Firms that machine their own parts need a bridge coordinate measuring machine in the inspection room beside the shop. They run it themselves for many years and pay for its repairs, so their own fitters must reach what wears, and spares should be few.

Parts are set down by hand or hoist and clamped in M8 threads. The machine takes touch probes with a 14 mm shank. A separate controller supplies 24 V. A G1/4 line gives clean shop air at 0.5 MPa. If either supply fails, the probe must not drop on the part. The machine travels by road fully assembled, so nothing may shift on the way.

The maker builds precision machines, 300 of this size a year. Its deburring drum takes nothing longer than 300 mm, and press tools would not pay at this volume.

| Need | Target or limit |
|---|---|
| Measuring range, across x deep x high | 505 x 705 x 405 mm |
| Part on the table | 180 kg (1770 N) |
| Part passing under the bridge, probe removed | 450 mm high |
| Head and probe carried | 3 kg |
| Travel speed; acceleration | 300 mm/s; at least 1 m/s² |
| Length error, 18 to 22 °C, L in mm | 2.5 + 4L/1000 µm |
| Floor space, without controller | 1250 x 1500 mm |
| Height | 2450 mm |
| Mass, without controller | 700 kg |
| Air available | 35 l/min |
| Works cost, without controller | €20,000 |

**Design reasoning**

**What the numbers ask for**

The error limit is a few micrometres, so the guides must repeat better than that, and the scales must sit where heat and drive forces hardly reach them. I estimate 61 kg for the bridge, 17 kg for its carriage and 4 kg for the ram. With the 3 kg payload, Y moves 85 kg, X 24 kg and Z 7 kg. At 1 m/s² that is 85, 24 and 7 N, plus the drag of cables.

**The bridge moves, the part stands still**

A moving table would keep the bridge rigid. But a 705 mm table travelling 705 mm sweeps 1410 mm, which leaves 90 mm of the 1500 mm depth for stops, drive and covers. It would also accelerate the part: 180 N for 180 kg. So the bridge moves.

**One stone for table and guide**

The table is granite, 884 x 1220 x 150 mm, bought finished from a stone works. Cast iron would need a pattern and rust protection. At 2750 kg/m³, less the groove, the stone weighs 419 kg. Another 50 mm of thickness would add 148 kg and break the mass limit. As a beam over the 680 mm between its front and rear supports, it sags about 1 µm under a central 1770 N.

A groove 99 mm wide and 78 mm deep separates a 66 mm strip along the left edge. That strip is the Y guide. A separate raised rail would add a joint and an alignment. Three points carry the stone, so an uneven floor cannot twist it; two more screws stop 2.5 mm short and only prevent tilting.

With bridge and part at the rear, the single rear support may see about 4.8 kN. On the 798 mm bearer this gives 4800 x 339 x 459 / 798 = 936,000 Nmm, and about 86 MPa at the hole for the jack's boss. S235 is enough.

**Air films instead of rolling guides**

Rolling guides need no air, but they wear, need grease, and their passing balls disturb the path. The available air favours flat air pads: eight on Y, nine each on X and Z. Each has a 0.2 mm jet. An 80 x 50 mm pad should carry 560 N on 8 µm and 1030 N on 4 µm, still to be tested.

The foot clasps granite with aluminium. Across the 66 mm strip, 4 K changes the fit by 66 x 17 x 10⁻⁶ x 4 = 0.0045 mm, over half of an 8 µm film. The two inner flank pads and the hold-down pad are therefore sprung at 535 N. X and Z have aluminium round aluminium and stay rigid.

The hold-down pad adds 267 N to each top pad, so that both should stay loaded at peak thrust; this is to be tested. Even if the far leg carried nothing, the two top pads would average (85 x 9.81 + 535) / 2 = 684 N at rest.

**Light bridge, stiff enough to map**

The beam is a 120 x 75 mm aluminium extrusion with 10 mm walls, about 10 kg. A solid granite beam of that size would weigh 22 kg and take another 12 N of thrust. With 235 N at the middle of its 699 mm span, it bends about 8 µm. This repeats, so the controller's error map can remove it. Its underside stands 640 mm above the table.

Column and foot are sand-cast A356, heat-stabilised before milling. Three hundred a year repay a pattern, while milling ribs from solid wastes metal and hours. The column's web lies on the parting plane, and its ribs have 1.2° of draft. Dowels locate the joints that set squareness.

**One drive, used three times**

Ball screws are stiffer, but their runout would push sideways on the films, and each axis would need its own screw. Under the cost limit I use belts and one common unit: an 80 W, 0.25 Nm motor, 20 to 128 teeth, and a 16-tooth pulley of 12.73 mm pitch radius. Thrust is 0.25 x 6.4 x 0.9 / 0.01273 = 113 N rated, 226 N peak. At 300 mm/s the motor turns at 1440 rpm; its ratings imply about 3050 rpm.

With 300 N of total belt pull, the nearer 608 bearing carries 300 x 25.5 / 11 = 695 N, about half its usual static rating.

A Y drive at the table's middle would reduce yaw but stand where parts stand. Ours lies outboard of the guide. The carriage at the far end is 0.81 m from the belt. Even with all 85 kg there, 1 m/s² gives 85 x 0.81 = 69 Nm, or 283 N over the flank pads' 244 mm spacing. Their 535 N preload covers this. In an emergency stop at 226 N peak thrust, though, the same sum gives 750 N. It must be repeated with the bridge's true centre of mass; if the load still exceeds the preload, the flank pads must stand further apart.

From full speed with payload, peak thrust stops Y in about 17 mm, X in 4.8 mm and Z in 1.4 mm. With switches set 2 mm beyond the measuring range, all should stop before their buffers, at 22.5, 8 and 5 mm. The motors' own inertia lengthens these distances, and X has room for only 6 kg of it at the belt. That share must be calculated before the motor is ordered; then this is to be tested, on X above all.

**A ram that must not fall**

An air cylinder carries the ram's weight. Standing its 492 mm barrel on the tower would bring the machine to about 2630 mm, over the limit, so it goes inside the ram. A wire rope holds its piston and passes no side force. The 16 mm bore less the 6 mm rod leaves 173 mm², which gives 38 N at 0.22 MPa and 67 N at 0.39 MPa.

A spring brake of 0.5 Nm holds 0.5 x 6.4 / 0.01273 = 251 N at the belt, against 69 N of ram and payload. A 0.75 l receiver supplies the bearings for about 1.8 s per bar of pressure lost at 25 l/min, longer than any axis needs to stop.

**Covers without press tools**

Long covers are folded 1.5 mm sheet. Their blanks exceed the drum, so both faces are brushed by hand, which also breaks the edges. The curved column and Z covers are thermoformed ABS on simple moulds. The stand's panels are folded from 5 mm plate and welded.

The Y drive's belt could draw in a finger where the foot passes the large pulley. So the rear bracket's plate rises in front of the pulley to 10 mm below the cover and reaches down to the guard, which runs forward to meet it. A foot with a full corner would overrun that plate by 23 mm at the end of its travel; a notch of 26 x 40 mm in the rear corner clears it, even while the buffer is squeezed. From below, a gap stays open for the cables, 100 mm under the main belt: 19 mm between bracket and motor, and 29 mm between the tray's end and the guard.

**Cables, assembly and repair**

Cables and air tubes reach the bridge through one cable chain and the carriage through a second; one air tube and two leads then hang in loops to the ram. A junction board on table, bridge and carriage gathers the short leads. The socket panel stands on its own pillars, so the Y cover comes off without its cables.

The stand is welded and coated first, then the stone is lowered on. Foot and column follow, then leg and beam, Y scale and drive, carriage with ram, X drive, tower and covers. Endless belts go into an open fork; the idler follows, and its axle last. Motors, bearings and pulleys are common spares, apart from the Z motor's brake.

For the road, bolted angles, a brace and a pinned ram lock tie the moving bodies; a dog screw holds the carriage. The stone itself only rests on its three supports and could slide when the lorry brakes, so four more of these angles tie it to the stand's legs. About 530 kg rest on the supports. Braking at 0.8 g pushes them with 530 x 9.81 x 0.8 = 4160 N, or 1040 N on each tie if friction gives no help. Even if the angle could turn freely at the stone, the leg's plate, 90 mm wide and 5 mm thick, would see 1040 x 77 = 80,000 Nmm and 214 MPa. That is only 9% below the 235 MPa of S235, on an estimated mass, so the leg must be recalculated with the weighed load, or get thicker plate. The ties come off before use, as they would pass the stand's twist to the stone.

**Check against the brief**

- Range: met, 505 x 705 x 405 mm between the overtravels.
- Part mass: met by the stone and bearer figures above.
- Part height: met, 519 mm under the empty probe holder at the top of the measuring range.
- Payload: met by brake and drive; the balance needs its upper pressure setting.
- Speed: met, at 1440 of about 3050 rpm. Acceleration: to be tested; Y leaves 28 N for cable drag and the motor's own inertia.
- Length error: to be tested after mapping.
- Floor space: met, 1102 x 1322 mm. Height: met, 2185 mm.
- Mass: about 607 kg by estimate, to be weighed.
- Air: about 25 l/min by estimate, to be tested.
- Supply failure: brake force is sufficient; the sequence is to be tested.
- Road transport: to be tested; the stone's ties are not yet shown to withstand braking at 0.8 g.
- Connections: met, with M8 table inserts, a 14 mm probe bore, a G1/4 air inlet and 24 V motors.
- Repair and life: not shown; fitters must try changing belts and bearings, and the life of both is to be worked out.
- Cost: not costed; the sum is still owed. Common drives, belts, the extruded beam and simple moulds serve it.

Some weak spots remain. The right bellows stays shut and does not follow the carriage, so that side of the beam lies open to dust; its free end must be fastened to the carriage. Each pulley on a motor or drive shaft relies on one M4 set screw on a flat, to be proved at peak torque. Hand brushing costs labour on the stand's panels, the large covers and the brace.

One is a hazard: fingers pushed up through the cable gap under the Y drive can reach the main belt where it runs onto its pulley. A plate that fits closely round the cables must shut this gap before release. The model still shows it open.

design.py (build123d, millimetres) builds the pieces and their assembly, and ends with product, the parts list, where each made piece names the folder of its shop programs. Its other words: bodies: what moves as one, the first standing still; joins: how the copies of a body hold; joints: a tree, each at 0 in the pose drawn; stops: copies that meet at the end of a range; couples: gears, screws, belts and cables; cables: drawn only; order: each copy with the way it comes from, and how far; show: about six seconds of the product at work; slings: cloth or cord fast to two bodies; carries: the load of its use; yearly: how many are made in a year; spec: the ratings, loads, sizes and flows of such a product; drives: what moves each axis; tools: tool points with their payload. Part 1 of 5:

FILE: design.py
"""Bridge coordinate measuring machine, 505 x 705 x 405, on air bearings, parked in its transport locks."""
import math
from collections import defaultdict, namedtuple
from contextlib import contextmanager
from functools import cache

from build123d import *


UP, DOWN, LEFT, RIGHT, FRONT, BACK = (0, 0, 1), (0, 0, -1), (-1, 0, 0), (1, 0, 0), (0, -1, 0), (0, 1, 0)
SIDES = (-1, 1)
CUT = Mode.SUBTRACT

# ---- Travel of X, Y and Z; each range runs from buffer to buffer, and is counted from the parked pose
MEASURING, PARKED, SPEED = (505, 705, 405), (107, 338, 0), 300
OVERTRAVEL = (8, 22.5, 5)  # room to stop in, beyond each end of the measuring range
X_RANGE, Y_RANGE, Z_RANGE = ((-parked, length + 2 * over - parked) for length, over, parked in zip(MEASURING, OVERTRAVEL, PARKED))

# ---- Stand; datum: the floor under its middle
STAND_X, STAND_W, STAND_L, STAND_H = 32, 808, 1016, 520
STAND_T, STAND_R, STAND_LEG, STAND_LIP = 5, 10, 90, 45
APRON_Z, WINDOW_Z, WINDOW_R = 125, (208, 415), 20
GAUGE_WINDOW_Y, GAUGE_WINDOW_Z = (195, 400), (175, 285)
HOSE_HOLE_D, HOSE_HOLE_Y, HOSE_HOLE_Z = 50, 385, 390
SOLE, SOLE_T = 100, 8
BEARER_Y, BEARER_W, BEARER_H, BEARER_WALL, BEARER_TOP = 340, 100, 50, 4, 508
JACK_X, JACK_D, JACK_LENGTH = (-320, -60, 250), 20, 120
JACKS = [(x, s, (k == 1) == (s > 0)) for s in SIDES for k, x in enumerate(JACK_X) if s > 0 or k != 1]  # two carry in front and one behind, between two that stop tilting
BOSS_D, BOSS_L, BOSS_FLANGE, BOSS_HEAD, BOSS_THREAD = 40, 54, 56, 10, 34
CUP_D, CUP_T, CUP_SEAT, DAMPER_T, TILT_GAP = 80, 20, 9, 8, 2.5
AIR_X, AIR_Y, AIR_Z, AIR_T = 298, (180, 460), (150, BEARER_TOP - BEARER_H), 4
AIR_HOLE_D, AIR_HOLES, AIR_HOLE_Z, AIR_BASE_T = 25, (322, 435), 390, 8
RECEIVER_D, RECEIVER_L, RECEIVER_AXIS, RECEIVER_PORT, RECEIVER_FEET = 70, 220, 40, 124, (100, 42)

# ---- Granite table; datum: the middle of its top
TABLE_W, TABLE_L, TABLE_T, TABLE_Z = 884, 1220, 150, 725
RAIL_W, GROOVE_W, GROOVE_D = 66, 99, 78
EDGE_X = -TABLE_W / 2
RAIL_X, GROOVE_X = EDGE_X + RAIL_W / 2, EDGE_X + RAIL_W + GROOVE_W
INSERT_D, INSERT_L, INSERT_THREAD, INSERT_GROOVES = 16, 30, 21, ((-13, -10), (-23, -20))
GRID_X, GRID_Y, GRID_DX, GRID_DY = 30, -147, 127, 182
CARRIER_W, CARRIER_H, CARRIER_WALL = 34, 77, 4
CARRIER_ENDS, SHOULDER_D, SHOULDER_L, SHOULDER_HEAD, SHOULDER_THREAD, WASHER_T = 560, 10, 6, 16, 13, 2.5

# ---- Air bearings
PAD_D, SMALL_PAD_D, RAIL_PAD, PAD_T, PAD_GAP = 50, 28, (80, 50), 10, 12
FILM = 0.04  # the studs set the air film to 0.008 in service
PORT_Z, PORT_DEPTH, PORT_FLAT, GALLERY_D, LONG_GALLERY_D, FEED_D = 5, 6, 0.8, 2.8, 3.5, 1.5
PORT_X = {"Rail pad": RAIL_PAD[0] / 2, "Air pad": PAD_D / 2 - PORT_FLAT, "Ram pad": SMALL_PAD_D / 2 - PORT_FLAT}
JET_D, JET_SEAT, JET_L, JET_Z = 0.2, 2.5, 2.5, 0.05
CHANNEL_W, CHANNEL_H = 1, {"Rail pad": 0.025, "Air pad": 0.015, "Ram pad": 0.01}
CHANNEL_IN = {"Rail pad": 6, "Air pad": 6, "Ram pad": 3}  # from the rim
KEEPER_X, KEEPER_HOLE, KEEPER_DEPTH, KEEPER_REACH = -16, 5.5, 5, 4
SEAT_D, BALL_R, STUD_D, STUD_PITCH, STUD_KEY, SOCKET_DEPTH = 5.5, 3, 10, 1, 5, 5
SHORT_STUD, LONG_STUD = 25, 33  # from the ball's centre
PLUNGER_COLLAR, PLUNGER_STEM, PLUNGER_PLAY, PLUNGER_L = 3, 4, 0.05, 14
DISC_SPRINGS = (4.2, 8, 5.1)  # bore, outside and fitted length of the stack
SPRUNG_STUD = (PLUNGER_COLLAR + DISC_SPRINGS[2], LONG_STUD)
BALL_Z = FILM + PAD_T - SEAT_D / 2 + BALL_R * math.sqrt(2)
BARB, TUBE_HOLE, ELBOW = 9, 9, (8, 13)
MANIFOLD, MANIFOLD_PORT_Z, MANIFOLD_PORTS = (60, 24, 24), 16, (-18, -6, 6, 18)

# ---- Belt drive, the same on all axes; datum: the output shaft at the plate's outer face
Profile = namedtuple("Profile", "pitch back land depth root tip")
GT2, T5 = Profile(2, 0.38, 0.25, 0.7, 1.3, 0.6), Profile(5, 0.58, 0.42, 1.2, 2.6, 1.8)
MOTOR_TEETH, WHEEL_TEETH, DRIVE_TEETH, BELT_W, CENTRES = 20, 128, 16, 10, 78.3
DRIVE_R = DRIVE_TEETH * T5.pitch / (2 * math.pi)
BELT_BACK = DRIVE_R + T5.back
PLATE_X, PLATE_Y, PLATE_T, PLATE_LIP, MOTOR_SEAT, SLOT_PLAY = (-30, 110), (-34, 46), 20, 2, 8, 3
PLATE_STEP = (30, -20)
SHAFT_D, COLLAR_D, SPACER_L, FLAT = 8, 11, 4, 0.5
BEARING_608, BEARING_625 = (8, 12.5, 22, 7), (5, 8.5, 16, 5)
PULLEY_FACE, PULLEY_RIM, PULLEY_HUB = 11, 1.5, 8
PULLEY_L = PULLEY_FACE + 2 * PULLEY_RIM + PULLEY_HUB
SHAFT_Z = (-SPACER_L - PULLEY_L, PLATE_T - PLATE_LIP + SPACER_L + PULLEY_L)
MAIN_BELT_Z = PLATE_T - PLATE_LIP + SPACER_L + PULLEY_RIM + PULLEY_FACE / 2
FIRST_BELT_Z = -SPACER_L - PULLEY_RIM - PULLEY_FACE / 2
MOTOR_FLANGE, MOTOR_D, MOTOR_L, MOTOR_HOLES, MOTOR_PILOT, MOTOR_SHAFT = 54, 50, 72, 21, 22, 6
BRAKE_L, ENCODER_D, ENCODER_L = 30, 44, 25
IDLER_W = PULLEY_FACE + 2 * PULLEY_RIM
IDLER_SEAT, IDLER_SPACER, AXLE_THREAD = BEARING_625[2] + 0.03, 3, 8
FORK_W, FORK_H, FORK_SLOT, FORK_X, FORK_THROAT, FORK_SCREWS = 33.8, 24, 16.2, (-10, 24), 16, 7
CLAMP, CLAMP_HOLES, CLAMP_TEETH, CLAMP_GROOVE, CLAMP_DEPTH = (30, 26, 5), (10, 9), 5, 3, 1.3
MOTOR_TORQUE, EFFICIENCY = 0.25, 0.9
THRUST = round(MOTOR_TORQUE * WHEEL_TEETH / MOTOR_TEETH * EFFICIENCY / DRIVE_R * 1000)

# ---- Stops, scales, boards and cable chains
BUFFER_D, BUFFER_L, SWITCH = 15, 20, (24, 10, 7)
SCALE_W, SCALE_T, READER, READER_HOLES = 12, 2, (36, 14, 9), 12
SCALE_SCREWS, SCALE_SCREW_PITCH, SCALE_SCREW_Y = 15, 30, 2
BOARD, BOARD_HOLES, STANDOFF_L = (90, 60, 1.6), (40, 25), 6
STANDOFF_STUD = 5
PLUGS = {"trunk": (0, -20), "scale 1": (-22, 22), "scale 2": (0, 22), "probe": (16, 22), "sensor": (29, 22), "limit 1": (-33, 8), "limit 2": (-21, 8), "limit 3": (-9, 8), "limit 4": (3, 8)}
PLUG_H = 7
TIE_HOLE, TIE_W, TIE_T = 5.5, 4.6, 1.2
CHAIN_H, CHAIN_WALL, CHAIN_PITCH, CHAIN_BAR, CHAIN_END, CHAIN_BLOCKS, CHAIN_HOLES = 20, 3, 30, (8, 2), 24, (7, 4), 12

# ---- Column foot and column; datum: the middle of the rail's top, under the foot
FOOT_Y, FOOT_L, FOOT_RIGHT, DECK_Z = -37, 410, 89, 65
SKIRT_T, SKIRT_Z, SKIRT_L = 24, -68, 324
SKIRT_IN = RAIL_W / 2 + PAD_GAP
SKIRT_OUT = SKIRT_IN + SKIRT_T
SKIRT_END = FOOT_L / 2 - READER[0]
STEP_X, STEP_Y, HORN_L, HORN_Z, SILL_W, SILL_T = 17, 160, 40, 92, 20, 16
FOOT_CORNER = (26, 40)  # out of the rear outer corner, to clear the Y drive's guard while the buffer is squeezed
TOP_PADS, FLANK_PADS, FLANK_Z = 180, 122, -39
HANGER_T, HANGER_W, HANGER_TOP, HANGER_TOE = 8, 70, -7, 15
Y_MANIFOLD_Z, Y_TUBES, Y_TUBE_Z, BLOCK_H = 47, (6, 18, 58), 6, 28
Y_BELT_X, Y_BELT_Z, Y_SPAN = -109, -25, 1132.5
ANCHOR_T, LOOP_ARM_Y, LOOP_ARM_X, LOOP_ARM_TAB = 4, (108, 166), (-209, 0), 70
COLUMN_X, COLUMN_TOP, COLUMN_BASE_Y, COLUMN_HEAD_Y = (-39, 85), 640, (-158, 107), (-55, 73)
PARTING = sum(COLUMN_X) / 2
COLUMN_WALL, COLUMN_RIB, COLUMN_WEB, COLUMN_SOLE, COLUMN_CAP, CROSS_RIB_Z, CAST_DRAFT = 11, 9, 8, 18, 30, 330, 1.2
LUG_X, LUG_Y, LUG_Z, COLUMN_STOCK = 92, 137, 575, 4
SHELL_T, SHELL_DRAFT, SHELL_R = 3, 3, 12
SHROUD_X, SHROUD_EDGE, SHROUD_CREST, SHROUD_Z = 87, -57, -73, (110, 639)
SHROUD_FRONT, SHROUD_BACK = (-203, -70), (192, 160)
SHROUD_BOSS_D, SHROUD_BOSS_Z = 22, (130, 385)
SPOT_FACE = 2  # into the web's cast skin, under the heads of the cover's screws

# ---- Y cover and its brackets; datum: the table's
Y_COVER_X, Y_COVER_Y, Y_COVER_Z, COVER_T = (-627, -456), (-609, 700), (-135, 106), 1.5
GUARD_X, GUARD_H = (-500, -392), 35
BRACKET_T, BRACKET_Z, BRACKET_FOOT, BRACKET_TAB, BRACKET_POST = 5, (-95, -3), 51, 42, (-535, -497)
BRACKET_ARM = (-618, 76)
BRACKET_Y = tuple(FOOT_Y + s * (SKIRT_L / 2 + BUFFER_L) + end for s, end in zip(SIDES, Y_RANGE))
TRAY_X, TRAY_Y, TRAY_WALLS, TRAY_TAB_Z = (-622, -547), (-609, BRACKET_Y[1] - 4), (25, 60), (-113, -77)
PANEL_T, PANEL_LIP, SOCKET_D = 4, 22, 16
PILLAR_D, PILLAR_X, PILLAR_Z, DRIVE_GUARD_Y = 12, (-605, -516), 86, BRACKET_Y[1] + BRACKET_T + 1
CABLE_GAP = (-534, BRACKET_Y[1] + 25)  # in the drive guard's floor, left of the belts
PANEL_Y = Y_COVER_Y[1] - 2
SOCKETS = [(x, z) for z in (-50, -15) for x in (-600, -565, -530)]

# ---- Beam, leg and beam covers; datum: the beam's underside, on the table's centre line
BEAM_Y, BEAM_X, BEAM_W, BEAM_H, BEAM_WALL, BEAM_WEB, BEAM_CORNER = -30, (-443, 435), 120, 75, 10, (-14, -6), 12
LEG_W, LEG_D, LEG_WALL, LEG_R, LEG_LIFT = 60, 115, 4, 4, 3
LEG_X, LEG_Y, LEG_PAD_Y, LEG_HEAD_T, BOND = BEAM_X[1] - LEG_W / 2, (BEAM_W - LEG_D) / 2, -8, 40, 0.1
LEG_FLANGE, LEG_GAP, LEAD_IN = 6, 0.5, 1  # the gap takes up the tube's tolerance, and is filled with epoxy
BEAM_TUBE, BEAM_TUBE_D, LEG_TUBE, ACCESS_D = (-412, 40), 12, (-17, 14), 14
SHOE_TUBE_Y = LEG_PAD_Y + PORT_X["Rail pad"] + ELBOW[0]
LEG_WINDOW_W, LEG_WINDOW_Z = 44, (30, 92)
END_T, END_BACK = 12, 311
HOOD_Y, HOOD_TOP, HOOD_LIP, HOOD_HEM, HOOD_X, SEAM = (18, 316), 175, 132, -5, (-301, 374), 1
LEFT_END, RIGHT_END = ((-527, 83), (-484, -25)), ((473, 7), (452, -39))
SLIT_X, SLIT_Z = (-400, 461), BEAM_H + 3
RAIL_BAR, RAIL_Y = 20, (45, 265)
RAIL_Z = HOOD_TOP - COVER_T - RAIL_BAR / 2
X_TRAY_X, X_TRAY_Y, X_TRAY_H = -385, (102, 156), 25
X_BELT_Y, X_SPAN = 215, 802.5
BELT_GUARD_X, BELT_GUARD_Y, BELT_GUARD_H = -400, (158, END_BACK), 20
BELLOWS_Y, BELLOWS_Z, BELLOWS_FOLDS, BELLOWS_T, BELLOWS_SHUT = (22, 40), (SLIT_Z, HOOD_LIP), 20, 0.6, 43
BELLOWS_ROD_D, BELLOWS_ROD_AT, BELLOWS_ROD_OUT, BELLOWS_ROD_THREAD = 4, (27, 126), 6, 12
BELLOWS_ROD_L = BEAM_X[1] - BEAM_X[0] + 2 * (END_T + BELLOWS_ROD_OUT)

# ---- Carriage and tower; datum: the beam's underside, behind the ram
RAM_X, RAM_Y, RAM_W, RAM_WALL, RAM_L, RAM_Z, RAM_HOLES = -120, -130, 60, 4, 768, 912, 23
CAR_T, CAR_WING, CAR_HALF, WING_Z, CORNER_R = 16, 132, 77, 9, 5
WING_NOTCH, STOP_NOTCH, BOTTOM_LUG = (92, 14), (61, -45), 68
CAR_Y, CAR_TOP, CAR_LOW = BEAM_W / 2 + PAD_GAP, BEAM_H + PAD_GAP, -PAD_GAP - CAR_T
X_PADS, TOP_PAD_Y, REAR_PADS, UNDER_PADS, X_SCALE_Y = 104, 34, 66, 36, -52
UNDER_PAD_Y = 10  # between the two rows of top pads, so that the lower pads preload all three
BOX_T, BOX_Z, Z_PADS, PAIR_Z, PAIR_X = 12, (-35, 295), (20, 265), 95, 15
BOX_IN = RAM_W / 2 + PAD_GAP
BOX_OUT = BOX_IN + BOX_T
Z_SCALE_Y, Z_READER_Z = 23, 205
TUBE_SLOT_X, TUBE_NOTCH = 62, (42, -26)
ARM_X, ARM_W, ARM_T = -72, 56, 4
SHELF_T, SHELF_Z, SHELF_FLANGE, SHELF_Y = 6, 187, (38, 130), (-56, 138)
Z_BELT_X, Z_BELT_Y, Z_SPAN, Z_CLAMP = -35, -9, 497.5, 45
POST_T, POST_Y, POST_FOOT, POST_TIE_Z, ROOF_T = 12, (-116, -76), 232, 505, 10
CAP_T, CAP_NOSE, TONGUE_Y, CAP_BORE, LEAD_HOLE = 12, 56, 100, 17, 7
CAP_HOLES, TONGUE_HOLES = ((0, 18), (14, 14), (19, 0)), ((-7, 76), (14, 72), (19, 86))  # balance air, probe and sensor
ROOF_Z = BOX_Z[1] + 2 * BUFFER_L + CAP_T + Z_RANGE[1]
BARREL_L, BARREL_D, NOSE_D, NOSE_L, ROD_D, ROD_L, ROD_TOP = 492, 20, 16, 17, 6, 508, 457
ROPE_D, ROPE_END, ROPE_GRIP, ROPE_OUT = 2.5, (10, 30), 10, 7
ROPE_L = TABLE_Z + COLUMN_TOP + ROOF_Z + ROOF_T + ROPE_OUT - RAM_Z - BARREL_L - ROD_TOP
COLLAR_W, COLLAR_H, DISC_D, DISC_T, HOLDER_D, HOLDER_L, SHANK_D, KNOB_Z = 64, 30, 84, 8, 26, 40, 14, -26
PROBE_SOCKET_D, PROBE_SOCKET_L, PROBE_PLUG_L, COLLAR_LEAD_X = 10, 6, 20, -17
PROBE_D, PROBE_OUT, PROBE_HEAD, SHANK_FLAT, STYLUS_L, RUBY_D = 13.5, 75, (20, 14), 1, 30, 4
PROBE_END = -DISC_T - HOLDER_L - PROBE_OUT
TOWER_HALF, TOWER_FRONT, TOWER_CREST, TOWER_SEAM, TOWER_BACK, TOWER_Z = 82, -192, -210, 14, 165, (-34, 820)
TOWER_TAPER, CHIN_H, CHEEK_HALF, CHEEK_Y, CHEEK_Z, NOTCH_Y = 7, 27, 142, -120, (5, 166), -65
CLIP, CLIP_T, CLIP_HOLE = (24, 16, 22), 4, 15

# ---- Transport locks
LOCK_W, LOCK_H, LOCK_BASE, LOCK_T, LOCK_HOLES, LOCK_BOLT_Z = 85, 95, 85, 6, (66, 25), 45
FOOT_LOCK_Y = (-155, 160)
STONE_TIE_X, TIE_BAR = 350, (22, 70, 10)
LEG_LOCK_W, LEG_LOCK_H, LEG_LOCK_BASE, LEG_LOCK_HOLE, LEG_LOCK_Z = 110, 45, 45, 29, 24
BRACE_Y, BRACE_T, BRACE_W, BRACE_LIP, BRACE_ANGLE, BRACE_FOOT_X = 176, 4, 76, 40, 41, 305
RAM_LOCK_X, RAM_LOCK_D, RAM_LOCK_T, RAM_LOCK_GAP = (-26, 70), 42, 16, 2
LOCK_PAD_W, LOCK_PAD_T, RAM_LOCK_LEG, RAM_PIN_HOLE = 46, 3, 14, 6.2
X_LOCK_AT, X_LOCK_D, X_LOCK_L, X_LOCK_HEAD, X_LOCK_DOG, X_LOCK_BACK = (-55, -32), 8, 34, (20, 10), (5, 8), 10

# ---- Datums in the product
STAND = Pos(STAND_X, 0, 0)
TABLE = Pos(0, 0, TABLE_Z)
FOOT = TABLE * Pos(RAIL_X, FOOT_Y, 0)
BEAM = TABLE * Pos(0, BEAM_Y, COLUMN_TOP)
LEG = TABLE * Pos(LEG_X, BEAM_Y + LEG_Y, 0)
CAR = BEAM * Pos(RAM_X, 0, 0)
RAM = Pos(RAM_X, BEAM_Y + RAM_Y, RAM_Z)
CAP = RAM * Pos(0, 0, RAM_L)
BARREL = RAM * Pos(0, 0, BARREL_L)
ROOF = CAR * Pos(0, 0, ROOF_Z)
POSTS = [CAR * Pos(s * (BOX_OUT + POST_T / 2), 0, POST_FOOT) for s in SIDES]

# ---- Standard fasteners: thread pitch, clearance hole, counterbore, and head (across, high, key)
PITCH = {3: 0.5, 4: 0.7, 5: 0.8, 6: 1, 8: 1.25, 20: 2.5}
CLEARANCE, COUNTERBORE = {3: 3.4, 4: 4.5, 5: 5.5, 6: 6.6, 8: 9}, {3: 6.5, 4: 7.5, 5: 11, 6: 11, 8: 14}
CAP_HEAD = {3: (5.5, 3, 2.5), 4: (7, 4, 3), 5: (8.5, 5, 4), 6: (10, 6, 5), 8: (13, 8, 6)}
HEX_HEAD = {4: (7, 2.8), 6: (10, 4), 8: (13, 5.3), 20: (30, 12.5)}
BUTTON_HEAD, SUNK_HEAD = (7.6, 2.2, 2.5), (6.72, 1.86, 2)
DOWEL_D, DOWEL_L, DOWEL_PRESS, DOWEL_SLIP, DOWEL_DEPTH = 6, 20, 5.98, 6.02, 11.5
DOWEL_SLOT = 2  # between the centres of a dowel slot's ends
NUT, THIN_NUT = {4: (7, 3.2), 6: (10, 5.2), 8: (13, 6.8)}, {5: (8, 2.7), 10: (16, 5), 16: (19, 3), 20: (30, 10)}


# ======== Modelling aids

def spot(point, out=UP, along=None):
    """A place whose z points along out, and whose x along the other direction."""
    return Location(Plane(point, x_dir=along, z_dir=out))


def towards(place, way):
    return (place * Pos(way)).position - place.position


def across_x(x):
    """Sketch in (y, z), extruding toward +x."""
    return Plane.YZ.offset(x)


def across_y(y):
    """Sketch in (x, z), extruding toward -y."""
    return Plane.XZ.offset(-y)


def level(z):
    return Plane.XY.offset(z)


def both(half):
    return -half, half


def mirrored(right):
    """A whole outline from its right half."""
    return [*right, *((-x, *rest) for x, *rest in reversed(right))]


def oblong(us, vs, r=0):
    return [(us[0], vs[0], r), (us[1], vs[0], r), (us[1], vs[1], r), (us[0], vs[1], r)]


def outline(plane, corners):
    """A polygon; a corner's third number is its radius."""
    with BuildSketch(plane) as sketch:
        Polygon(*[c[:2] for c in corners], align=None)
        for u, v, r in (c for c in corners if len(c) > 2 and c[2]):
            fillet(sketch.vertices().sort_by_distance((u, v, 0))[0], r)
    return sketch.sketch


def prism(plane, corners, depth, mode=Mode.ADD):
    extrude(outline(plane, corners), amount=depth, dir=plane.z_dir, mode=mode)


def block(xs, ys, zs, mode=Mode.ADD):
    with Locations((min(xs), min(ys), min(zs))):
        Box(*(abs(b - a) for a, b in (xs, ys, zs)), align=Align.MIN, mode=mode)


def rods(places, d, z0, z1, mode=Mode.ADD):
    with Locations(*[p * Pos(0, 0, (z0 + z1) / 2) for p in places]):
        Cylinder(d / 2, abs(z1 - z0), mode=mode)


def rod(d, z0, z1, mode=Mode.ADD):
    rods([Pos()], d, z0, z1, mode)


def hexagon(flats, z0, z1, mode=Mode.ADD):
    with BuildSketch(level(z0)) as sketch:
        RegularPolygon(flats / 2, 6, major_radius=False)
    extrude(sketch.sketch, amount=z1 - z0, mode=mode)


def turned(profile, mode=Mode.ADD):
    """Revolves (radius, z) corners about z."""
    revolve(outline(Plane.XZ, profile), Axis.Z, mode=mode)


def folded(plane, line, t, r, depth):
    """Sheet of thickness t on the left of a line, bent to the inner radius r, extruded by depth."""
    points = [Vector(*p) for p in line]
    ways = [(b - a).normalized() for a, b in zip(points, points[1:])]
    near, far = [], []
    for point, before, after in zip(points, ways[:1] + ways, ways + ways[-1:]):
        turn, mitre = before.cross(after).Z, Vector(0, 0, 1).cross(before + after) / (1 + before.dot(after))
        radii = (0, 0) if abs(turn) < 1e-6 else (r + t, r) if turn > 0 else (r, r + t)
        near.append((point.X, point.Y, radii[0]))
        far.append(((point + mitre * t).X, (point + mitre * t).Y, radii[1]))
    prism(plane, near + far[::-1], depth)


Bolts = namedtuple("Bolts", "kind d length grip seats")


def bolts(kind, d, length, grip, datum, out, points):
    """A pattern of screws: their heads bear at the points, and grip is what they pass before the thread."""
    return Bolts(kind, d, length, grip, [datum * spot(p, out) for p in points])


def local(places, datum):
    return [datum.inverse() * p for p in places]


def clear(datum, *patterns, sunk=0):
    for b in patterns:
        rods(local(b.seats, datum), CLEARANCE[b.d], 0.5, -b.grip - 0.5, CUT)
        if sunk:
            rods(local(b.seats, datum), COUNTERBORE[b.d], 0, sunk, CUT)


def tapped(places, d, depth):
    rods(places, d, 0, -depth, CUT)
    rods(places, round(d - PITCH[d], 1), 0, -depth - 3 * PITCH[d], CUT)


def tap(datum, *patterns, through=0):
    for b in patterns:
        mouths = [p * Pos(0, 0, -b.grip) for p in local(b.seats, datum)]
        if through:
            rods(mouths, b.d, 0.5, -through - 0.5, CUT)
        else:
            tapped(mouths, b.d, math.ceil(b.length - b.grip + 2 * PITCH[b.d]))


def dowels(datum, out, points):
    """Places on a joint's face; a dowel is pressed in behind it, and the other piece slips over what stands out."""
    return [datum * spot(p, out) for p in points]


def press_holes(datum, places, depth=DOWEL_DEPTH):
    rods(local(places, datum), DOWEL_PRESS, 0, -depth, CUT)


def slip_holes(datum, places, depth=DOWEL_DEPTH):
    rods(local(places, datum), DOWEL_SLIP, 0, depth, CUT)


def hole_and_slot(datum, pair, depth=DOWEL_DEPTH):
    """The first dowel places the piece. The second stands in a slot that points at the first, and only keeps the piece from turning."""
    first, second = local(pair, datum)
    slip_holes(datum, pair[:1], depth)
    with BuildSketch(Plane(second.position, x_dir=second.position - first.position, z_dir=towards(second, UP))) as slot:
        SlotCenterToCenter(DOWEL_SLOT, DOWEL_SLIP)
    extrude(slot.sketch, amount=depth, mode=CUT)


def keeper_bolts(pads, kind="Screw", length=16):
    """Their tips stand loosely in the backs of the rail pads, and keep these from turning or dropping out."""
    return Bolts(kind, 4, length, 0, [p * Pos(KEEPER_X, 0, PAD_T - KEEPER_REACH + length) for p in pads])


def keeper_holes(datum, pads, wall):
    rods(local(keeper_bolts(pads).seats, datum), COUNTERBORE[4], 0, wall, CUT)
    rods([p * Pos(KEEPER_X, 0, 0) for p in local(pads, datum)], 4, PAD_GAP, PAD_GAP + wall, CUT)


def stud_holes(datum, pads, wall):
    rods(local(pads, datum), STUD_D, PAD_GAP, PAD_GAP + wall, CUT)


def stud_threads(datum, pads, wall):
    return [thread(False, STUD_D, STUD_PITCH, p, PAD_GAP, PAD_GAP + wall) for p in local(pads, datum)]


def thread(male, d, pitch, place, z0, z1):
    return {"male": male, "d": d, "pitch": pitch, "from": list((place * Pos(0, 0, z0)).position), "to": list((place * Pos(0, 0, z1)).position)}


def slope(degrees):
    return math.tan(math.radians(degrees))


# ======== Layout: where bearings, drives, stops and screws sit

# A pad's place lies on its guide face, with x along its air port.
Y_TOP = [FOOT * spot((0, s * TOP_PADS, 0), UP, (0, -s, 0)) for s in SIDES]
Y_FLANK = [FOOT * spot((k * RAIL_W / 2, s * FLANK_PADS, FLANK_Z), (k, 0, 0), (0, -s, 0)) for k in SIDES for s in SIDES]
Y_UNDER = [FOOT * spot((0, 0, -TABLE_T), DOWN, BACK)]
Y_LEG = [LEG * spot((0, LEG_PAD_Y, 0), UP, BACK)]
X_TOP = [CAR * spot((s * X_PADS, -TOP_PAD_Y, BEAM_H), UP, (-s, 0, 0)) for s in SIDES] + [CAR * spot((0, TOP_PAD_Y, BEAM_H), UP, RIGHT)]
X_FRONT = [CAR * spot((s * X_PADS, -BEAM_W / 2, BEAM_H / 2), FRONT, (-s, 0, 0)) for s in SIDES]
X_REAR = [CAR * spot((s * REAR_PADS, BEAM_W / 2, BEAM_H / 2), BACK, (-s, 0, 0)) for s in SIDES]
X_UNDER = [CAR * spot((s * UNDER_PADS, UNDER_PAD_Y, 0), DOWN, BACK) for s in SIDES]
Z_SIDE = [CAR * Pos(0, RAM_Y, z) * Rot(0, 0, turn) * spot((0, -RAM_W / 2, 0), FRONT, RIGHT) for z in Z_PADS for turn in (-90, 0, 90)]
Z_REAR = [CAR * spot((x, RAM_Y + RAM_W / 2, z), BACK, port) for x, z, port in ((0, Z_PADS[1], RIGHT), (PAIR_X, PAIR_Z, UP), (-PAIR_X, PAIR_Z, UP))]

Y_MANIFOLD = FOOT * spot((-SKIRT_OUT, 0, Y_MANIFOLD_Z), LEFT, BACK)
X_MANIFOLD = CAR * Pos(0, 0, CAR_TOP + CAR_T)
MANIFOLD_HOLES = [(s * 12, s * 8, MANIFOLD[2]) for s in SIDES]
MANIFOLD_MOUTHS = [spot((x, s * MANIFOLD[1] / 2, MANIFOLD_PORT_Z), (0, s, 0)) for s in SIDES for x in MANIFOLD_PORTS]
MANIFOLD_MOUTHS += [spot((s * MANIFOLD[0] / 2, 0, MANIFOLD_PORT_Z), (s, 0, 0)) for s in SIDES] + [Pos(0, 0, MANIFOLD[2])]

# unit: the drive's datum. belt: x from the drive pulley to the idler. clamp: on the belt's back, z into the loop.
Drive = namedtuple("Drive", "unit belt span clamp mount tension grip")


def drive(unit, way, span, reach, run, mount_t, tension_t, anchor_x):
    belt = unit * spot((0, 0, MAIN_BELT_Z), UP, way)
    clamp = belt * spot((reach, run * BELT_BACK, 0), (0, -run, 0), RIGHT)
    mount = bolts("Screw", 6, 16 if mount_t < 10 else 25, mount_t, unit, BACK, [(x, PLATE_Y[1] + mount_t, PLATE_T / 2) for x in (-15, 35)])
    tension = bolts("Screw", 5, 20 if tension_t < 10 else 25, tension_t, belt, RIGHT, [(anchor_x + tension_t, s * FORK_SCREWS, 0) for s in SIDES])
    web = T5.back + T5.land
    grip = bolts("Screw", 3, 10, CLAMP[2] + web, clamp, UP, [(a * CLAMP_HOLES[0], b * CLAMP_HOLES[1], CLAMP[2] + web) for a in SIDES for b in SIDES])
    return Drive(unit, belt, span, clamp, mount, tension, grip)


Y_PULLEY, X_PULLEY, Z_PULLEY = BRACKET_Y[1] + BRACKET_T + PLATE_Y[1], BEAM_X[0] + PLATE_Y[1], SHELF_Z + PLATE_Y[1]
X_BELT_Z = CAR_TOP + CAR_T + ARM_T + BELT_BACK
Y_DRIVE = drive(TABLE * spot((RAIL_X + Y_BELT_X + MAIN_BELT_Z, Y_PULLEY, Y_BELT_Z), LEFT, DOWN), BACK, Y_SPAN, Y_PULLEY - FOOT_Y, -1, BRACKET_T, BRACKET_T, Y_PULLEY - BRACKET_Y[0])
X_DRIVE = drive(BEAM * spot((X_PULLEY, X_BELT_Y - MAIN_BELT_Z, X_BELT_Z), BACK, DOWN), FRONT, X_SPAN, RAM_X + ARM_X - X_PULLEY, 1, END_T, END_T, BEAM_X[1] - X_PULLEY)
Z_DRIVE = drive(CAR * spot((Z_BELT_X, Z_BELT_Y - MAIN_BELT_Z, Z_PULLEY), BACK, RIGHT), FRONT, Z_SPAN, Z_CLAMP, 1, SHELF_T, ROOF_T, ROOF_Z - Z_PULLEY)
MOTOR_BOLTS = bolts("Screw", 4, 16, MOTOR_SEAT, Pos(), DOWN, [(CENTRES + a * MOTOR_HOLES, b * MOTOR_HOLES, 0) for a in SIDES for b in SIDES])
KEEPER_BOLTS = bolts("Button screw", 4, 8, 0, Pos(), DOWN, [(0, s * 14, 0) for s in SIDES])

Y_STOPS = [TABLE * spot((RAIL_X - SKIRT_IN - SKIRT_T / 2, y, -22), (0, -s, 0), DOWN) for s, y in zip(SIDES, BRACKET_Y)]
X_STOPS = [CAR * spot((x, -12, CAR_LOW + CAR_T / 2), (s, 0, 0), BACK) for s, x in zip(SIDES, (-CAR_HALF, STOP_NOTCH[0]))]
Z_STOPS = [CAR * spot((-18, RAM_Y - BOX_IN - BOX_T / 2, z), way, RIGHT) for z, way in ((BOX_Z[1], UP), (ROOF_Z, DOWN))]
SWITCH_AT, SWITCH_HOLES, SWITCH_GRIP = Pos(28, 0, 0), 7, 3

# A reader's place lies on its mounting face, z toward the scale.
BLOCK_T = GROOVE_X - CARRIER_W - RAIL_X - SKIRT_IN - PAD_GAP
Y_READER = FOOT * spot((SKIRT_IN + BLOCK_T, SKIRT_END + READER[0] / 2, FLANK_Z), RIGHT, BACK)
X_READER = CAR * spot((0, X_SCALE_Y, -PAD_GAP), UP, RIGHT)
Z_READER = CAR * spot((-BOX_IN, RAM_Y + Z_SCALE_Y, Z_READER_Z), RIGHT, DOWN)
Y_READER_BOLTS, X_READER_BOLTS, Z_READER_BOLTS = (
    bolts("Screw", 3, length, grip, place, DOWN, [(s * READER_HOLES, 0, -grip) for s in SIDES])
    for place, length, grip in ((Y_READER, 45, BLOCK_T), (X_READER, 20, CAR_T), (Z_READER, 16, BOX_T)))
BLOCK_BOLTS = bolts("Screw", 4, 45, READER[0], FOOT, BACK, [(SKIRT_IN + SKIRT_T / 2, FOOT_L / 2, FLANK_Z + s * 8) for s in SIDES])
Z_SCALE_BOLTS = bolts("Countersunk screw", 3, 6, SCALE_T, Z_READER, DOWN,
                      [(sum(Z_RANGE) / 2 + (k - SCALE_SCREWS // 2) * SCALE_SCREW_PITCH, SCALE_SCREW_Y, PAD_GAP - SCALE_T) for k in range(SCALE_SCREWS)])

# A board's place lies on the plate that carries its standoffs.
Y_BOARD = TABLE * spot((-545, PANEL_Y - PANEL_T, 40), FRONT, RIGHT)
X_BOARD = BEAM * spot((BEAM_X[0] - END_T, 130, 125), LEFT, FRONT)
Z_BOARD = CAR * spot((-32, 88, SHELF_Z), UP, BACK)
BOARD_POSTS = [Pos(a * BOARD_HOLES[0], b * BOARD_HOLES[1], 0) for a in SIDES for b in SIDES]

# Each temperature sensor lies on the piece that carries its axis's scale.
Y_SENSOR = TABLE * spot((GROOVE_X - CARRIER_W, CARRIER_ENDS, -60), LEFT, BACK)
X_SENSOR = BEAM * spot((-312, -12, 0), DOWN, BACK)
Z_SENSOR = RAM * spot((RAM_W / 2 - RAM_WALL, 0, RAM_L - 70), LEFT, UP)
SENSOR_T, SENSOR_L, SENSOR_HOLE = 4, 15, 22

# A cable chain rolls between a tray and an arm. at: the middle of its bend, x away from its ends. runs: the lengths of the lower and the upper one.
Chain = namedtuple("Chain", "at r width runs")
Y_RUN_Z = (Y_COVER_Z[0] + COVER_T + CHAIN_H / 2, DECK_Z + ANCHOR_T + CHAIN_H / 2)
X_RUN_Z = (COVER_T + CHAIN_H / 2, CAR_TOP + CAR_T + ARM_T + CHAIN_H / 2)
Y_CHAIN_X, Y_BEND, Y_LANE, X_CHAIN_Y, X_BEND, X_LANE, X_TAB_END = -585, -270, 8, 127, 125, 7, 30
Y_CHAIN = Chain(TABLE * spot((Y_CHAIN_X, Y_BEND, sum(Y_RUN_Z) / 2), UP, FRONT), (Y_RUN_Z[1] - Y_RUN_Z[0]) / 2, 56, (235, FOOT_Y + LOOP_ARM_Y[0] - LOOP_ARM_TAB + CHAIN_END - Y_BEND))
X_CHAIN = Chain(BEAM * Pos(X_BEND, X_CHAIN_Y, sum(X_RUN_Z) / 2), (X_RUN_Z[1] - X_RUN_Z[0]) / 2, 44, (80, X_BEND - RAM_X - X_TAB_END + CHAIN_END))

# Ties take the pull off the cables at both ends of each chain, and hold the ram's loops. at: x along the cables. span: between its legs. below, above: what it goes round.
Tie = namedtuple("Tie", "at span below above")
Y_ARM_TIE = Tie(FOOT * Pos(-128, sum(LOOP_ARM_Y) / 2, DECK_Z + ANCHOR_T), 46, ANCHOR_T, 13)
X_ARM_TIE = Tie(CAR * Pos(ARM_X + ARM_W / 2 + 37, X_CHAIN_Y, CAR_TOP + CAR_T + ARM_T), 44, ARM_T, 13)
Y_TRAY_TIE = Tie(TABLE * spot((sum(TRAY_X) / 2, -10, Y_COVER_Z[0]), UP, BACK), TRAY_X[1] - TRAY_X[0] + TIE_T, 0, 15)
X_TRAY_TIE = Tie(BEAM * Pos(20, sum(X_TRAY_Y) / 2, 0), X_TRAY_Y[1] - X_TRAY_Y[0] + TIE_T, 0, 15)
POST_TIES = [Tie(CAR * spot((s * BOX_OUT, sum(POST_Y) / 2, POST_TIE_Z), (-s, 0, 0), UP), POST_Y[1] - POST_Y[0] + TIE_T, POST_T, 4) for s in SIDES]

AIR_UNIT, AIR_VALVE, AIR_BALANCE = (STAND * spot((AIR_X, y, z), RIGHT, BACK) for y, z in ((330, 250), (255, 390), (380, 390)))
AIR_BOLTS = [bolts("Screw", 4, 10, AIR_T, place, DOWN, [(s * reach, 30, -AIR_T) for s in SIDES]) for place, reach in ((AIR_UNIT, 60), (AIR_BALANCE, 12), (AIR_VALVE, 22))]
RECEIVER = STAND * spot((AIR_X - AIR_T, sum(AIR_Y) / 2, 200), LEFT, BACK)
RECEIVER_BOLTS = bolts("Screw", 4, 8, 3, RECEIVER, UP, [(a * RECEIVER_FEET[0], b * RECEIVER_FEET[1], 3) for a in SIDES for b in SIDES])


def chain_bolts(chain):
    """Up through the tray into the lower end block, and down through the upper one into the arm."""
    low, high = -chain.r - CHAIN_H / 2 - COVER_T, chain.r - CHAIN_H / 2 + CHAIN_BLOCKS[1]
    return [bolts("Button screw", 4, 8, grip, chain.at, out, [(CHAIN_END / 2 - length, s * CHAIN_HOLES, z) for s in SIDES])
            for grip, out, length, z in zip((COVER_T, CHAIN_BLOCKS[1]), (DOWN, UP), chain.runs, (low, high))]


def switch_bolts(stop):
    return bolts("Screw", 3, 8, SWITCH_GRIP, stop * SWITCH_AT, UP, [(s * SWITCH_HOLES, 0, SWITCH_GRIP) for s in SIDES])


def sensor_bolts(place):
    return bolts("Screw", 3, 8, SENSOR_T, place, UP, [(0, 0, SENSOR_T)])


def manifold_bolts(place):
    return bolts("Screw", 3, 30, MANIFOLD[2], place, UP, MANIFOLD_HOLES)


def stop_holes(datum, stops, through=0):
    tap(datum, Bolts("Buffer", 4, 10, 0, stops), *map(switch_bolts, stops), through=through)


def tie_holes(datum, tie):
    """Down through an arm, or across through a tray's walls."""
    if tie.below:
        rods(local([tie.at * Pos(0, s * tie.span / 2, 0) for s in SIDES], datum), TIE_HOLE, 0, -tie.below, CUT)
    else:
        rods(local([tie.at * spot((0, 0, tie.above + TIE_T / 2), BACK)], datum), TIE_HOLE, *both(tie.span), CUT)


def board_holes(datum, place, through=0):
    tap(datum, Bolts("Standoff", 3, STANDOFF_STUD, 0, [place * p for p in BOARD_POSTS]), through=through)


# The carrier is held fast only at the middle of its scale; its ends lie under rubber washers, free to grow.
CARRIER_BOLT = bolts("Screw", 8, 20, CARRIER_WALL, TABLE, UP, [(GROOVE_X - CARRIER_W / 2, FOOT_Y + SKIRT_END + READER[0] / 2 + sum(Y_RANGE) / 2, CARRIER_WALL - GROOVE_D)])
CARRIER_SEATS = [TABLE * Pos(GROOVE_X - CARRIER_W / 2, s * CARRIER_ENDS, -GROOVE_D) for s in SIDES]
BRACKET_BOLTS = [bolts("Screw", 8, 20, BRACKET_T, TABLE, LEFT, [(EDGE_X - BRACKET_T, y + s * 33, z) for z in (-74, -24)]) for s, y in zip(SIDES, BRACKET_Y)]
TRAY_BOLTS = [bolts("Button screw", 4, 8, COVER_T, TABLE, LEFT, [(TRAY_X[1] - COVER_T, y - s * 22, sum(TRAY_TAB_Z) / 2)]) for s, y in zip(SIDES, BRACKET_Y)]
Y_COVER_BOLTS = [bolts("Button screw", 4, 8, COVER_T, TABLE, UP, [(sum(BRACKET_POST) / 2, y + s * 28, Y_COVER_Z[1])]) for s, y in zip(SIDES, BRACKET_Y)]
PANEL_TOP_BOLTS = bolts("Button screw", 4, 8, COVER_T, TABLE, UP, [(x, PANEL_Y - 14, Y_COVER_Z[1]) for x in (-600, -480)])
PANEL_SIDE_BOLTS, DRIVE_GUARD_BOLTS = (bolts("Button screw", 4, 8, COVER_T, TABLE, (s, 0, 0), [(x, PANEL_Y - 14, z) for z in (-110, 70)]) for s, x in zip(SIDES, Y_COVER_X))
PILLAR_BOLTS = [bolts("Screw", 5, 16, t, TABLE, out, [(x, y, PILLAR_Z) for x in PILLAR_X]) for t, out, y in ((BRACKET_T, FRONT, BRACKET_Y[1]), (PANEL_T, BACK, PANEL_Y))]
PILLARS, PILLAR_L = [seat * spot((0, 0, -BRACKET_T), DOWN) for seat in PILLAR_BOLTS[0].seats], PANEL_Y - PANEL_T - BRACKET_Y[1] - BRACKET_T
COLUMN_BOLTS = bolts("Screw", 8, 60, 44, FOOT, DOWN, [(x, y, DECK_Z - 44) for x in (-22, 36) for y in (-95, 45)])
SILL_BOLTS = bolts("Screw", 4, 45, HORN_Z + 11 - DECK_Z, FOOT, UP, [(x, (SILL_W - FOOT_L) / 2, HORN_Z + 11) for x in (32, 74)])
HANGER_BOLTS = bolts("Screw", 6, 20, HANGER_T, FOOT, LEFT, [(-SKIRT_OUT - HANGER_T, s * 26, z) for s in SIDES for z in (-18, -56)])
HANGER_KEEPER = keeper_bolts(Y_UNDER, "Bolt", 30)
Y_ANCHOR_BOLTS = bolts("Screw", 5, 20, ANCHOR_T + HANGER_T, FOOT, LEFT, [(-SKIRT_OUT - HANGER_T - ANCHOR_T, s * 9, -16) for s in SIDES])
LOOP_ARM_BOLTS = bolts("Screw", 5, 12, ANCHOR_T, FOOT, UP, [(-8, y, DECK_Z + ANCHOR_T) for y in (122, 148)])
BEAM_BOLTS = bolts("Screw", 8, 25, BEAM_WALL, BEAM, UP, [(x, y, BEAM_WALL) for x, y in ((-425, -29), (-392, -29), (-425, 29), (-345, 29))])
LEG_BOLTS = bolts("Screw", 8, 25, BEAM_WALL, BEAM, UP, [(LEG_X, y, BEAM_WALL) for y in (4, 28)])
SHOE_BOLTS = bolts("Button screw", 4, 12, LEG_WALL, LEG, BACK, [(s * 15, LEG_D / 2, 21) for s in SIDES])
END_FACES = [(x + s * END_T, (s, 0, 0)) for s, x in zip(SIDES, BEAM_X)]
END_BOLTS = [bolts("Screw", 6, 20, END_T - 7, BEAM, out, [(x - 7 * out[0], s * 49, z) for s in SIDES for z in (11, BEAM_H - 11)]) for x, out in END_FACES]
RAIL_BOLTS = [bolts("Screw", 6, 25, END_T, BEAM, out, [(x, y, RAIL_Z) for y in RAIL_Y]) for x, out in END_FACES]
HOOD_BOLTS = [bolts("Button screw", 4, 8, COVER_T, BEAM, UP, [(x, y, HOOD_TOP) for x in xs for y in RAIL_Y]) for xs in ((-410, -320), (-283, 356), (405,))]
X_TRAY_BOLT = bolts("Button screw", 4, 8, COVER_T, BEAM, UP, [(-350, 116, COVER_T)])
X_TRAY_END_BOLT = bolts("Screw", 4, 20, END_T + COVER_T, BEAM, RIGHT, [(BEAM_X[1] + END_T, sum(X_TRAY_Y) / 2, 15)])
BELT_GUARD_BOLTS = [bolts("Button screw", 4, 8, COVER_T, BEAM, DOWN, [(x + s * END_T / 2, y, -COVER_T) for y in (180, 290)]) for s, x in zip(SIDES, BEAM_X)]
TOP_PLATE_BOLTS = bolts("Screw", 6, 30, CAR_T, CAR, FRONT, [(s * x, -CAR_Y - CAR_T, CAR_TOP + CAR_T / 2) for s in SIDES for x in (72, 120)])
LOW_PLATE_BOLTS = [bolts("Screw", 6, 30, CAR_T, CAR, (0, k, 0), [(s * x, k * (CAR_Y + CAR_T), CAR_LOW + CAR_T / 2) for s in SIDES]) for k, x in zip(SIDES, (62, 46))]
REAR_PLATE_BOLTS = bolts("Screw", 6, 25, CAR_T - 7, CAR, UP, [(s * 36, CAR_Y + CAR_T / 2, CAR_TOP + CAR_T - 7) for s in SIDES])
BOX_BOLTS = bolts("Screw", 5, 25, CAR_T, CAR, BACK, [(s * (BOX_IN + BOX_T / 2), -CAR_Y, z) for s in SIDES for z in (-3, 76, 160, 230)])
ARM_BOLTS = bolts("Button screw", 4, 12, ARM_T, CAR, UP, [(ARM_X + s * 22, y, CAR_TOP + CAR_T + ARM_T) for s in SIDES for y in (50, 78)])
SHELF_BOLTS = bolts("Screw", 6, 16, SHELF_T, CAR, BACK, [(s * 24, SHELF_T - CAR_Y, 146) for s in SIDES])
POST_BOLTS = [bolts("Screw", 6, 20, POST_T, CAR, (s, 0, 0), [(s * (BOX_OUT + POST_T), POST_Y[0] + y, z) for y in (7, 20) for z in (241, 286)]) for s in SIDES]
ROOF_BOLTS = bolts("Screw", 5, 20, ROOF_T, CAR, UP, [(s * (BOX_OUT + POST_T / 2), y, ROOF_Z + ROOF_T) for s in SIDES for y in (POST_Y[0] + 8, POST_Y[1] - 8)])
RAM_CORNERS = [(a * RAM_HOLES, b * RAM_HOLES) for a in SIDES for b in SIDES]
CAP_BOLTS = bolts("Screw", 5, 25, CAP_T, RAM, UP, [(x, y, RAM_L + CAP_T) for x, y in RAM_CORNERS])
HOLDER_BOLTS = bolts("Screw", 5, 50, COLLAR_H + DISC_T, RAM, DOWN, [(x, y, -COLLAR_H - DISC_T) for x, y in RAM_CORNERS])
Z_ANCHOR_X = Z_BELT_X + BELT_BACK
Z_ANCHOR_BOLTS = bolts("Screw", 4, 12, ANCHOR_T, RAM, LEFT, [(Z_ANCHOR_X, y, RAM_L + CAP_T / 2) for y in (42, TONGUE_Y - 8)])
HOLDER = RAM * Pos(0, 0, -COLLAR_H)
KNOB = HOLDER * spot((0, SHANK_FLAT - SHANK_D / 2, KNOB_Z), FRONT)
PROBE_SOCKET = RAM * spot((-COLLAR_W / 2, 0, -COLLAR_H / 2), LEFT, DOWN)

# Two dowels in each joint of the measuring frame keep the axes square; where they stand far apart, one has a slot
FOOT_DOWELS = dowels(FOOT, UP, [(-22, -130, DECK_Z), (60, 80, DECK_Z)])
COLUMN_DOWELS = dowels(BEAM, UP, [(-432, 8, 0), (-340, -29, 0)])
LEG_DOWELS = dowels(BEAM, UP, [(LEG_X, -29, 0), (LEG_X + 16, 16, 0)])
REAR_DOWELS = dowels(CAR, UP, [(s * 62, CAR_Y + CAR_T / 2, CAR_TOP) for s in SIDES])
TOP_DOWELS = dowels(CAR, FRONT, [(s * 96, -CAR_Y, CAR_TOP + CAR_T / 2) for s in SIDES])
BOTTOM_DOWELS = dowels(CAR, FRONT, [(s * 28, -CAR_Y, CAR_LOW + CAR_T / 2) for s in SIDES])
BOX_DOWELS = dowels(CAR, BACK, [(s * (BOX_IN + BOX_T / 2), -CAR_Y - CAR_T, z) for s, z in zip(SIDES, (36, 195))])


def shroud_ends(z):
    """The column cover's front and back at height z."""
    share = (z - SHROUD_Z[0]) / (SHROUD_Z[1] - SHROUD_Z[0])
    return [low + (high - low) * share for low, high in (SHROUD_FRONT, SHROUD_BACK)]


SHROUD_BOSS_L = PARTING - COLUMN_WEB / 2 - SHROUD_CREST - SHELL_T - BOND
SHROUD_BOLTS = bolts("Screw", 5, 20, COLUMN_WEB - SPOT_FACE, FOOT, RIGHT, [(PARTING + COLUMN_WEB / 2 - SPOT_FACE, sum(shroud_ends(z)) / 2, z) for z in SHROUD_BOSS_Z])
SEAM_HALF = TOWER_HALF + (TOWER_SEAM - TOWER_FRONT) * slope(SHELL_DRAFT)


def clip_place(side, y, z):
    """A clip's heel against the inside of the Z cover, x pointing inward."""
    lean = SHELL_DRAFT if y < TOWER_SEAM else -TOWER_TAPER
    inward = Vector(-side, slope(lean), 0).normalized()
    return CAR * spot(Vector(side * (SEAM_HALF + (y - TOWER_SEAM) * slope(lean)), y, z) + inward * SHELL_T, UP, inward)


def clip_bolts(clips):
    return Bolts("Screw", 4, 10, CLIP_T, [c * Pos(CLIP_HOLE, 0, CLIP_T) for c in clips])


def shell_bolts(clips):
    return Bolts("Button screw", 4, 8, SHELL_T, [c * spot((-SHELL_T, 0, CLIP_HOLE), LEFT) for c in clips])


SHELF_CLIPS = [clip_place(s, y, SHELF_Z) for y in (-48, 40) for s in SIDES]
ROOF_CLIPS = [clip_place(s, y, ROOF_Z + ROOF_T) for y in (-135, 40) for s in SIDES]
FRONT_CLIPS, BACK_CLIPS = SHELF_CLIPS[:2] + ROOF_CLIPS[:2], SHELF_CLIPS[2:] + ROOF_CLIPS[2:]

# A lock angle's place is its heel on the table, x along its base.
FOOT_LOCKS = [FOOT * Pos(FOOT_RIGHT, y, 0) for y in FOOT_LOCK_Y]
LEG_LOCK = LEG * spot((-LEG_W / 2, 15, 0), UP, LEFT)
# The stone's ties have their heels under the stone, and their bases on the stand's ends: two in front, then two behind.
STONE_TIES = [STAND * Rot(0, 0, turn) * spot((s * STONE_TIE_X, -STAND_L / 2, TABLE_Z - TABLE_T), FRONT, DOWN) for turn in (0, 180) for s in SIDES]
BRACE_FOOT = TABLE * spot((BRACE_FOOT_X, BRACE_Y, 0), UP, FRONT)
BRACE = TABLE * Pos(BRACE_FOOT_X, BRACE_Y, LOCK_BOLT_Z)

BRACE_HEAD_X, BRACE_HEAD_Y, BRACE_HEAD_Z = RAIL_X + LUG_X - BRACE_FOOT_X, 75 - BRACE_Y, (485, 575)
BRACE_PIN = (-354, 335)
RAM_LOCK = CAR * Pos(0, RAM_Y - RAM_W / 2, BOX_Z[0])
RAM_LOCK_PIN = dowels(RAM_LOCK, LEFT, [(RAM_W / 2 + RAM_LOCK_GAP, RAM_LOCK_LEG / 2, -RAM_LOCK_T / 2)])
X_LOCK = CAR * Pos(*X_LOCK_AT, 0)


def lock_base_bolts(place):
    return bolts("Bolt", 8, 20, LOCK_T, place, UP, [(LOCK_HOLES[0], s * LOCK_HOLES[1], LOCK_T) for s in SIDES])


def lock_side_bolt(place, z=LOCK_BOLT_Z):
    return bolts("Bolt", 8, 20, LOCK_T, place, RIGHT, [(LOCK_T, 0, z)])


def stand_bolts(place):
    """Through a stone tie and the stand's plate, into the bar behind it."""
    return lock_base_bolts(place)._replace(grip=LOCK_T + STAND_T)


LEG_LOCK_BOLT = bolts("Bolt", 8, 20, LOCK_T, LEG_LOCK, UP, [(LEG_LOCK_HOLE, 30, LOCK_T)])
LEG_SIDE_BOLT = lock_side_bolt(LEG_LOCK, LEG_LOCK_Z)._replace(grip=LOCK_T + LEG_WALL)
BRACE_BOLT = bolts("Bolt", 8, 20, BRACE_T, BRACE, RIGHT, [(BRACE_HEAD_X + BRACE_T, BRACE_HEAD_Y, BRACE_HEAD_Z[1] - 25)])
RAM_LOCK_BOLTS = bolts("Screw", 5, 25, RAM_LOCK_T, RAM_LOCK, DOWN, [(x, -PAD_GAP - BOX_T / 2, -RAM_LOCK_T) for x in (-12, 44)])
INSERTS = [TABLE * Pos(GRID_X + i * GRID_DX, GRID_Y + j * GRID_DY, 0) for j in range(-2, 3) for i in range(-2, 3) if (i + j) % 2 == 0]
INSERTS += CARRIER_SEATS + [p * Pos(0, 0, -b.grip) for b in (CARRIER_BOLT, *BRACKET_BOLTS, *map(lock_base_bolts, (*FOOT_LOCKS, BRACE_FOOT)), LEG_LOCK_BOLT, *map(lock_side_bolt, STONE_TIES)) for p in b.seats]


# ======== Stand
# The panels of the stand, the sheet covers and the brace are too large to tumble: their blanks are brushed on both faces, which breaks all cut edges 0.3.

def make_stand_end():
    half = STAND_W / 2
    with BuildPart() as end:
        folded(level(SOLE_T), [(-half, STAND_LEG), (-half, 0), (half, 0), (half, STAND_LEG)], STAND_T, STAND_R, STAND_H - SOLE_T)
        for heights in (WINDOW_Z, (-2 * WINDOW_R, APRON_Z)):
            prism(across_y(STAND_T), oblong(both(half - STAND_LEG), heights, WINDOW_R), STAND_T, CUT)
        clear(STAND * Pos(0, -STAND_L / 2, 0), *map(stand_bolts, STONE_TIES[:2]))
    return end.part


def stand_side(side):
    half = STAND_L / 2 - STAND_LEG
    line = [(0, APRON_Z), (0, STAND_H), (-side * STAND_LIP, STAND_H)]
    folded(across_y(half), line[::side], STAND_T, STAND_T, 2 * half)


def make_right_side():
    with BuildPart() as panel:
        stand_side(1)
        prism(across_x(-STAND_T), oblong(GAUGE_WINDOW_Y, GAUGE_WINDOW_Z, WINDOW_R / 2), STAND_T, CUT)
    return panel.part


def make_left_side():
    with BuildPart() as panel:
        stand_side(-1)
        rods([spot((0, HOSE_HOLE_Y, HOSE_HOLE_Z), RIGHT)], HOSE_HOLE_D, 0, STAND_T, CUT)
    return panel.part


def make_sole():
    with BuildPart() as sole:
        prism(Plane.XY, oblong(both(SOLE / 2), both(SOLE / 2), 5), SOLE_T)
        rod(14, 0, SOLE_T, CUT)  # floor anchor
    return sole.part


def make_tie_bar():
    """Welded in behind the stand's plate, to give a stone tie's bolts their thread."""
    height, width, t = TIE_BAR
    with BuildPart() as bar:
        block((LOCK_HOLES[0] - height / 2, LOCK_HOLES[0] + height / 2), both(width / 2), (-STAND_T - t, -STAND_T))
        tap(Pos(), stand_bolts(Pos()), through=t)
    return bar.part


def make_bearer():
    half, inner = STAND_W / 2 - STAND_T, BEARER_WALL
    with BuildPart() as bearer:
        prism(across_x(-half), oblong(both(BEARER_W / 2), (-BEARER_H, 0), 2 * inner), 2 * half)
        prism(across_x(-half), oblong(both(BEARER_W / 2 - inner), (inner - BEARER_H, -inner), inner), 2 * half, CUT)
        rods([Pos(x, 0, 0) for x in JACK_X], BOSS_D + 0.5, 0, -BEARER_H, CUT)
    return bearer.part


def make_jack_boss():
    with BuildPart() as boss:
        rod(BOSS_FLANGE, 0, BOSS_HEAD)
        rod(BOSS_D, -BOSS_L, 0)
        rod(JACK_D, -BOSS_L, BOSS_HEAD, CUT)
        rod(JACK_D + 2, -BOSS_L, BOSS_HEAD - BOSS_THREAD, CUT)
    return boss.part


def make_support_cup():
    with BuildPart() as cup:
        turned([(0, CUP_T), (CUP_D / 2, CUP_T), (CUP_D / 2, CUP_T / 2), (CUP_D / 4, 0), (0, 0)])
        rod(JACK_D + 0.5, 0, CUP_SEAT, CUT)
    return cup.part


def make_damper():
    with BuildPart() as damper:
        rod(CUP_D, 0, DAMPER_T)
    return damper.part


def make_air_panel():
    with BuildPart() as panel:
        prism(across_x(AIR_X - AIR_T), oblong(AIR_Y, AIR_Z, 5), AIR_T)
        rods([spot((AIR_X, y, AIR_HOLE_Z), RIGHT) for y in AIR_HOLES], AIR_HOLE_D, 0, -AIR_T, CUT)
        clear(STAND, *AIR_BOLTS)
        tap(STAND, RECEIVER_BOLTS, through=AIR_T)
    return panel.part


# ======== Table, Y scale and Y cover

def make_table():
    """Granite, ground and lapped by a stone works; the strip outside the groove is the Y guide, lapped on top, on both flanks and underneath."""
    with BuildPart() as table:
        block(both(TABLE_W / 2), both(TABLE_L / 2), (-TABLE_T, 0))
        block((EDGE_X + RAIL_W, GROOVE_X), both(TABLE_L / 2), (-GROOVE_D, 0), CUT)
        chamfer([e for e in table.edges().filter_by(Plane.XY) if e.center().Z > -1 or e.center().Z < 1 - TABLE_T], 1.5)
        rods(local(INSERTS, TABLE), INSERT_D + 2 * BOND, 0, -INSERT_L, CUT)
    return table.part


def make_table_insert():
    """M8 x 1.25 clamping thread; the grooves key it into the epoxy."""
    with BuildPart() as insert:
        rod(INSERT_D, -INSERT_L, 0)
        for zs in INSERT_GROOVES:
            turned(oblong((INSERT_D / 2 - 1, INSERT_D / 2), zs), CUT)
        tapped([Pos()], 8, INSERT_THREAD)
    return insert.part


def make_scale_carrier():
    xs, zs = (GROOVE_X - CARRIER_W, GROOVE_X), (-GROOVE_D, CARRIER_H - GROOVE_D)
    with BuildPart() as carrier:
        prism(across_y(TABLE_L / 2), oblong(xs, zs), TABLE_L)
        prism(across_y(TABLE_L / 2), oblong(*[(a + CARRIER_WALL, b - CARRIER_WALL) for a, b in (xs, zs)]), TABLE_L, CUT)
        clear(TABLE, CARRIER_BOLT)
        rods(local(CARRIER_SEATS, TABLE), SHOULDER_D + 1, 0, CARRIER_WALL, CUT)
        rods(local(CARRIER_BOLT.seats + CARRIER_SEATS, TABLE), SHOULDER_HEAD + 1, 2 * CARRIER_WALL, CARRIER_H, CUT)
        tap(TABLE, sensor_bolts(Y_SENSOR), through=CARRIER_WALL)
    return carrier.part
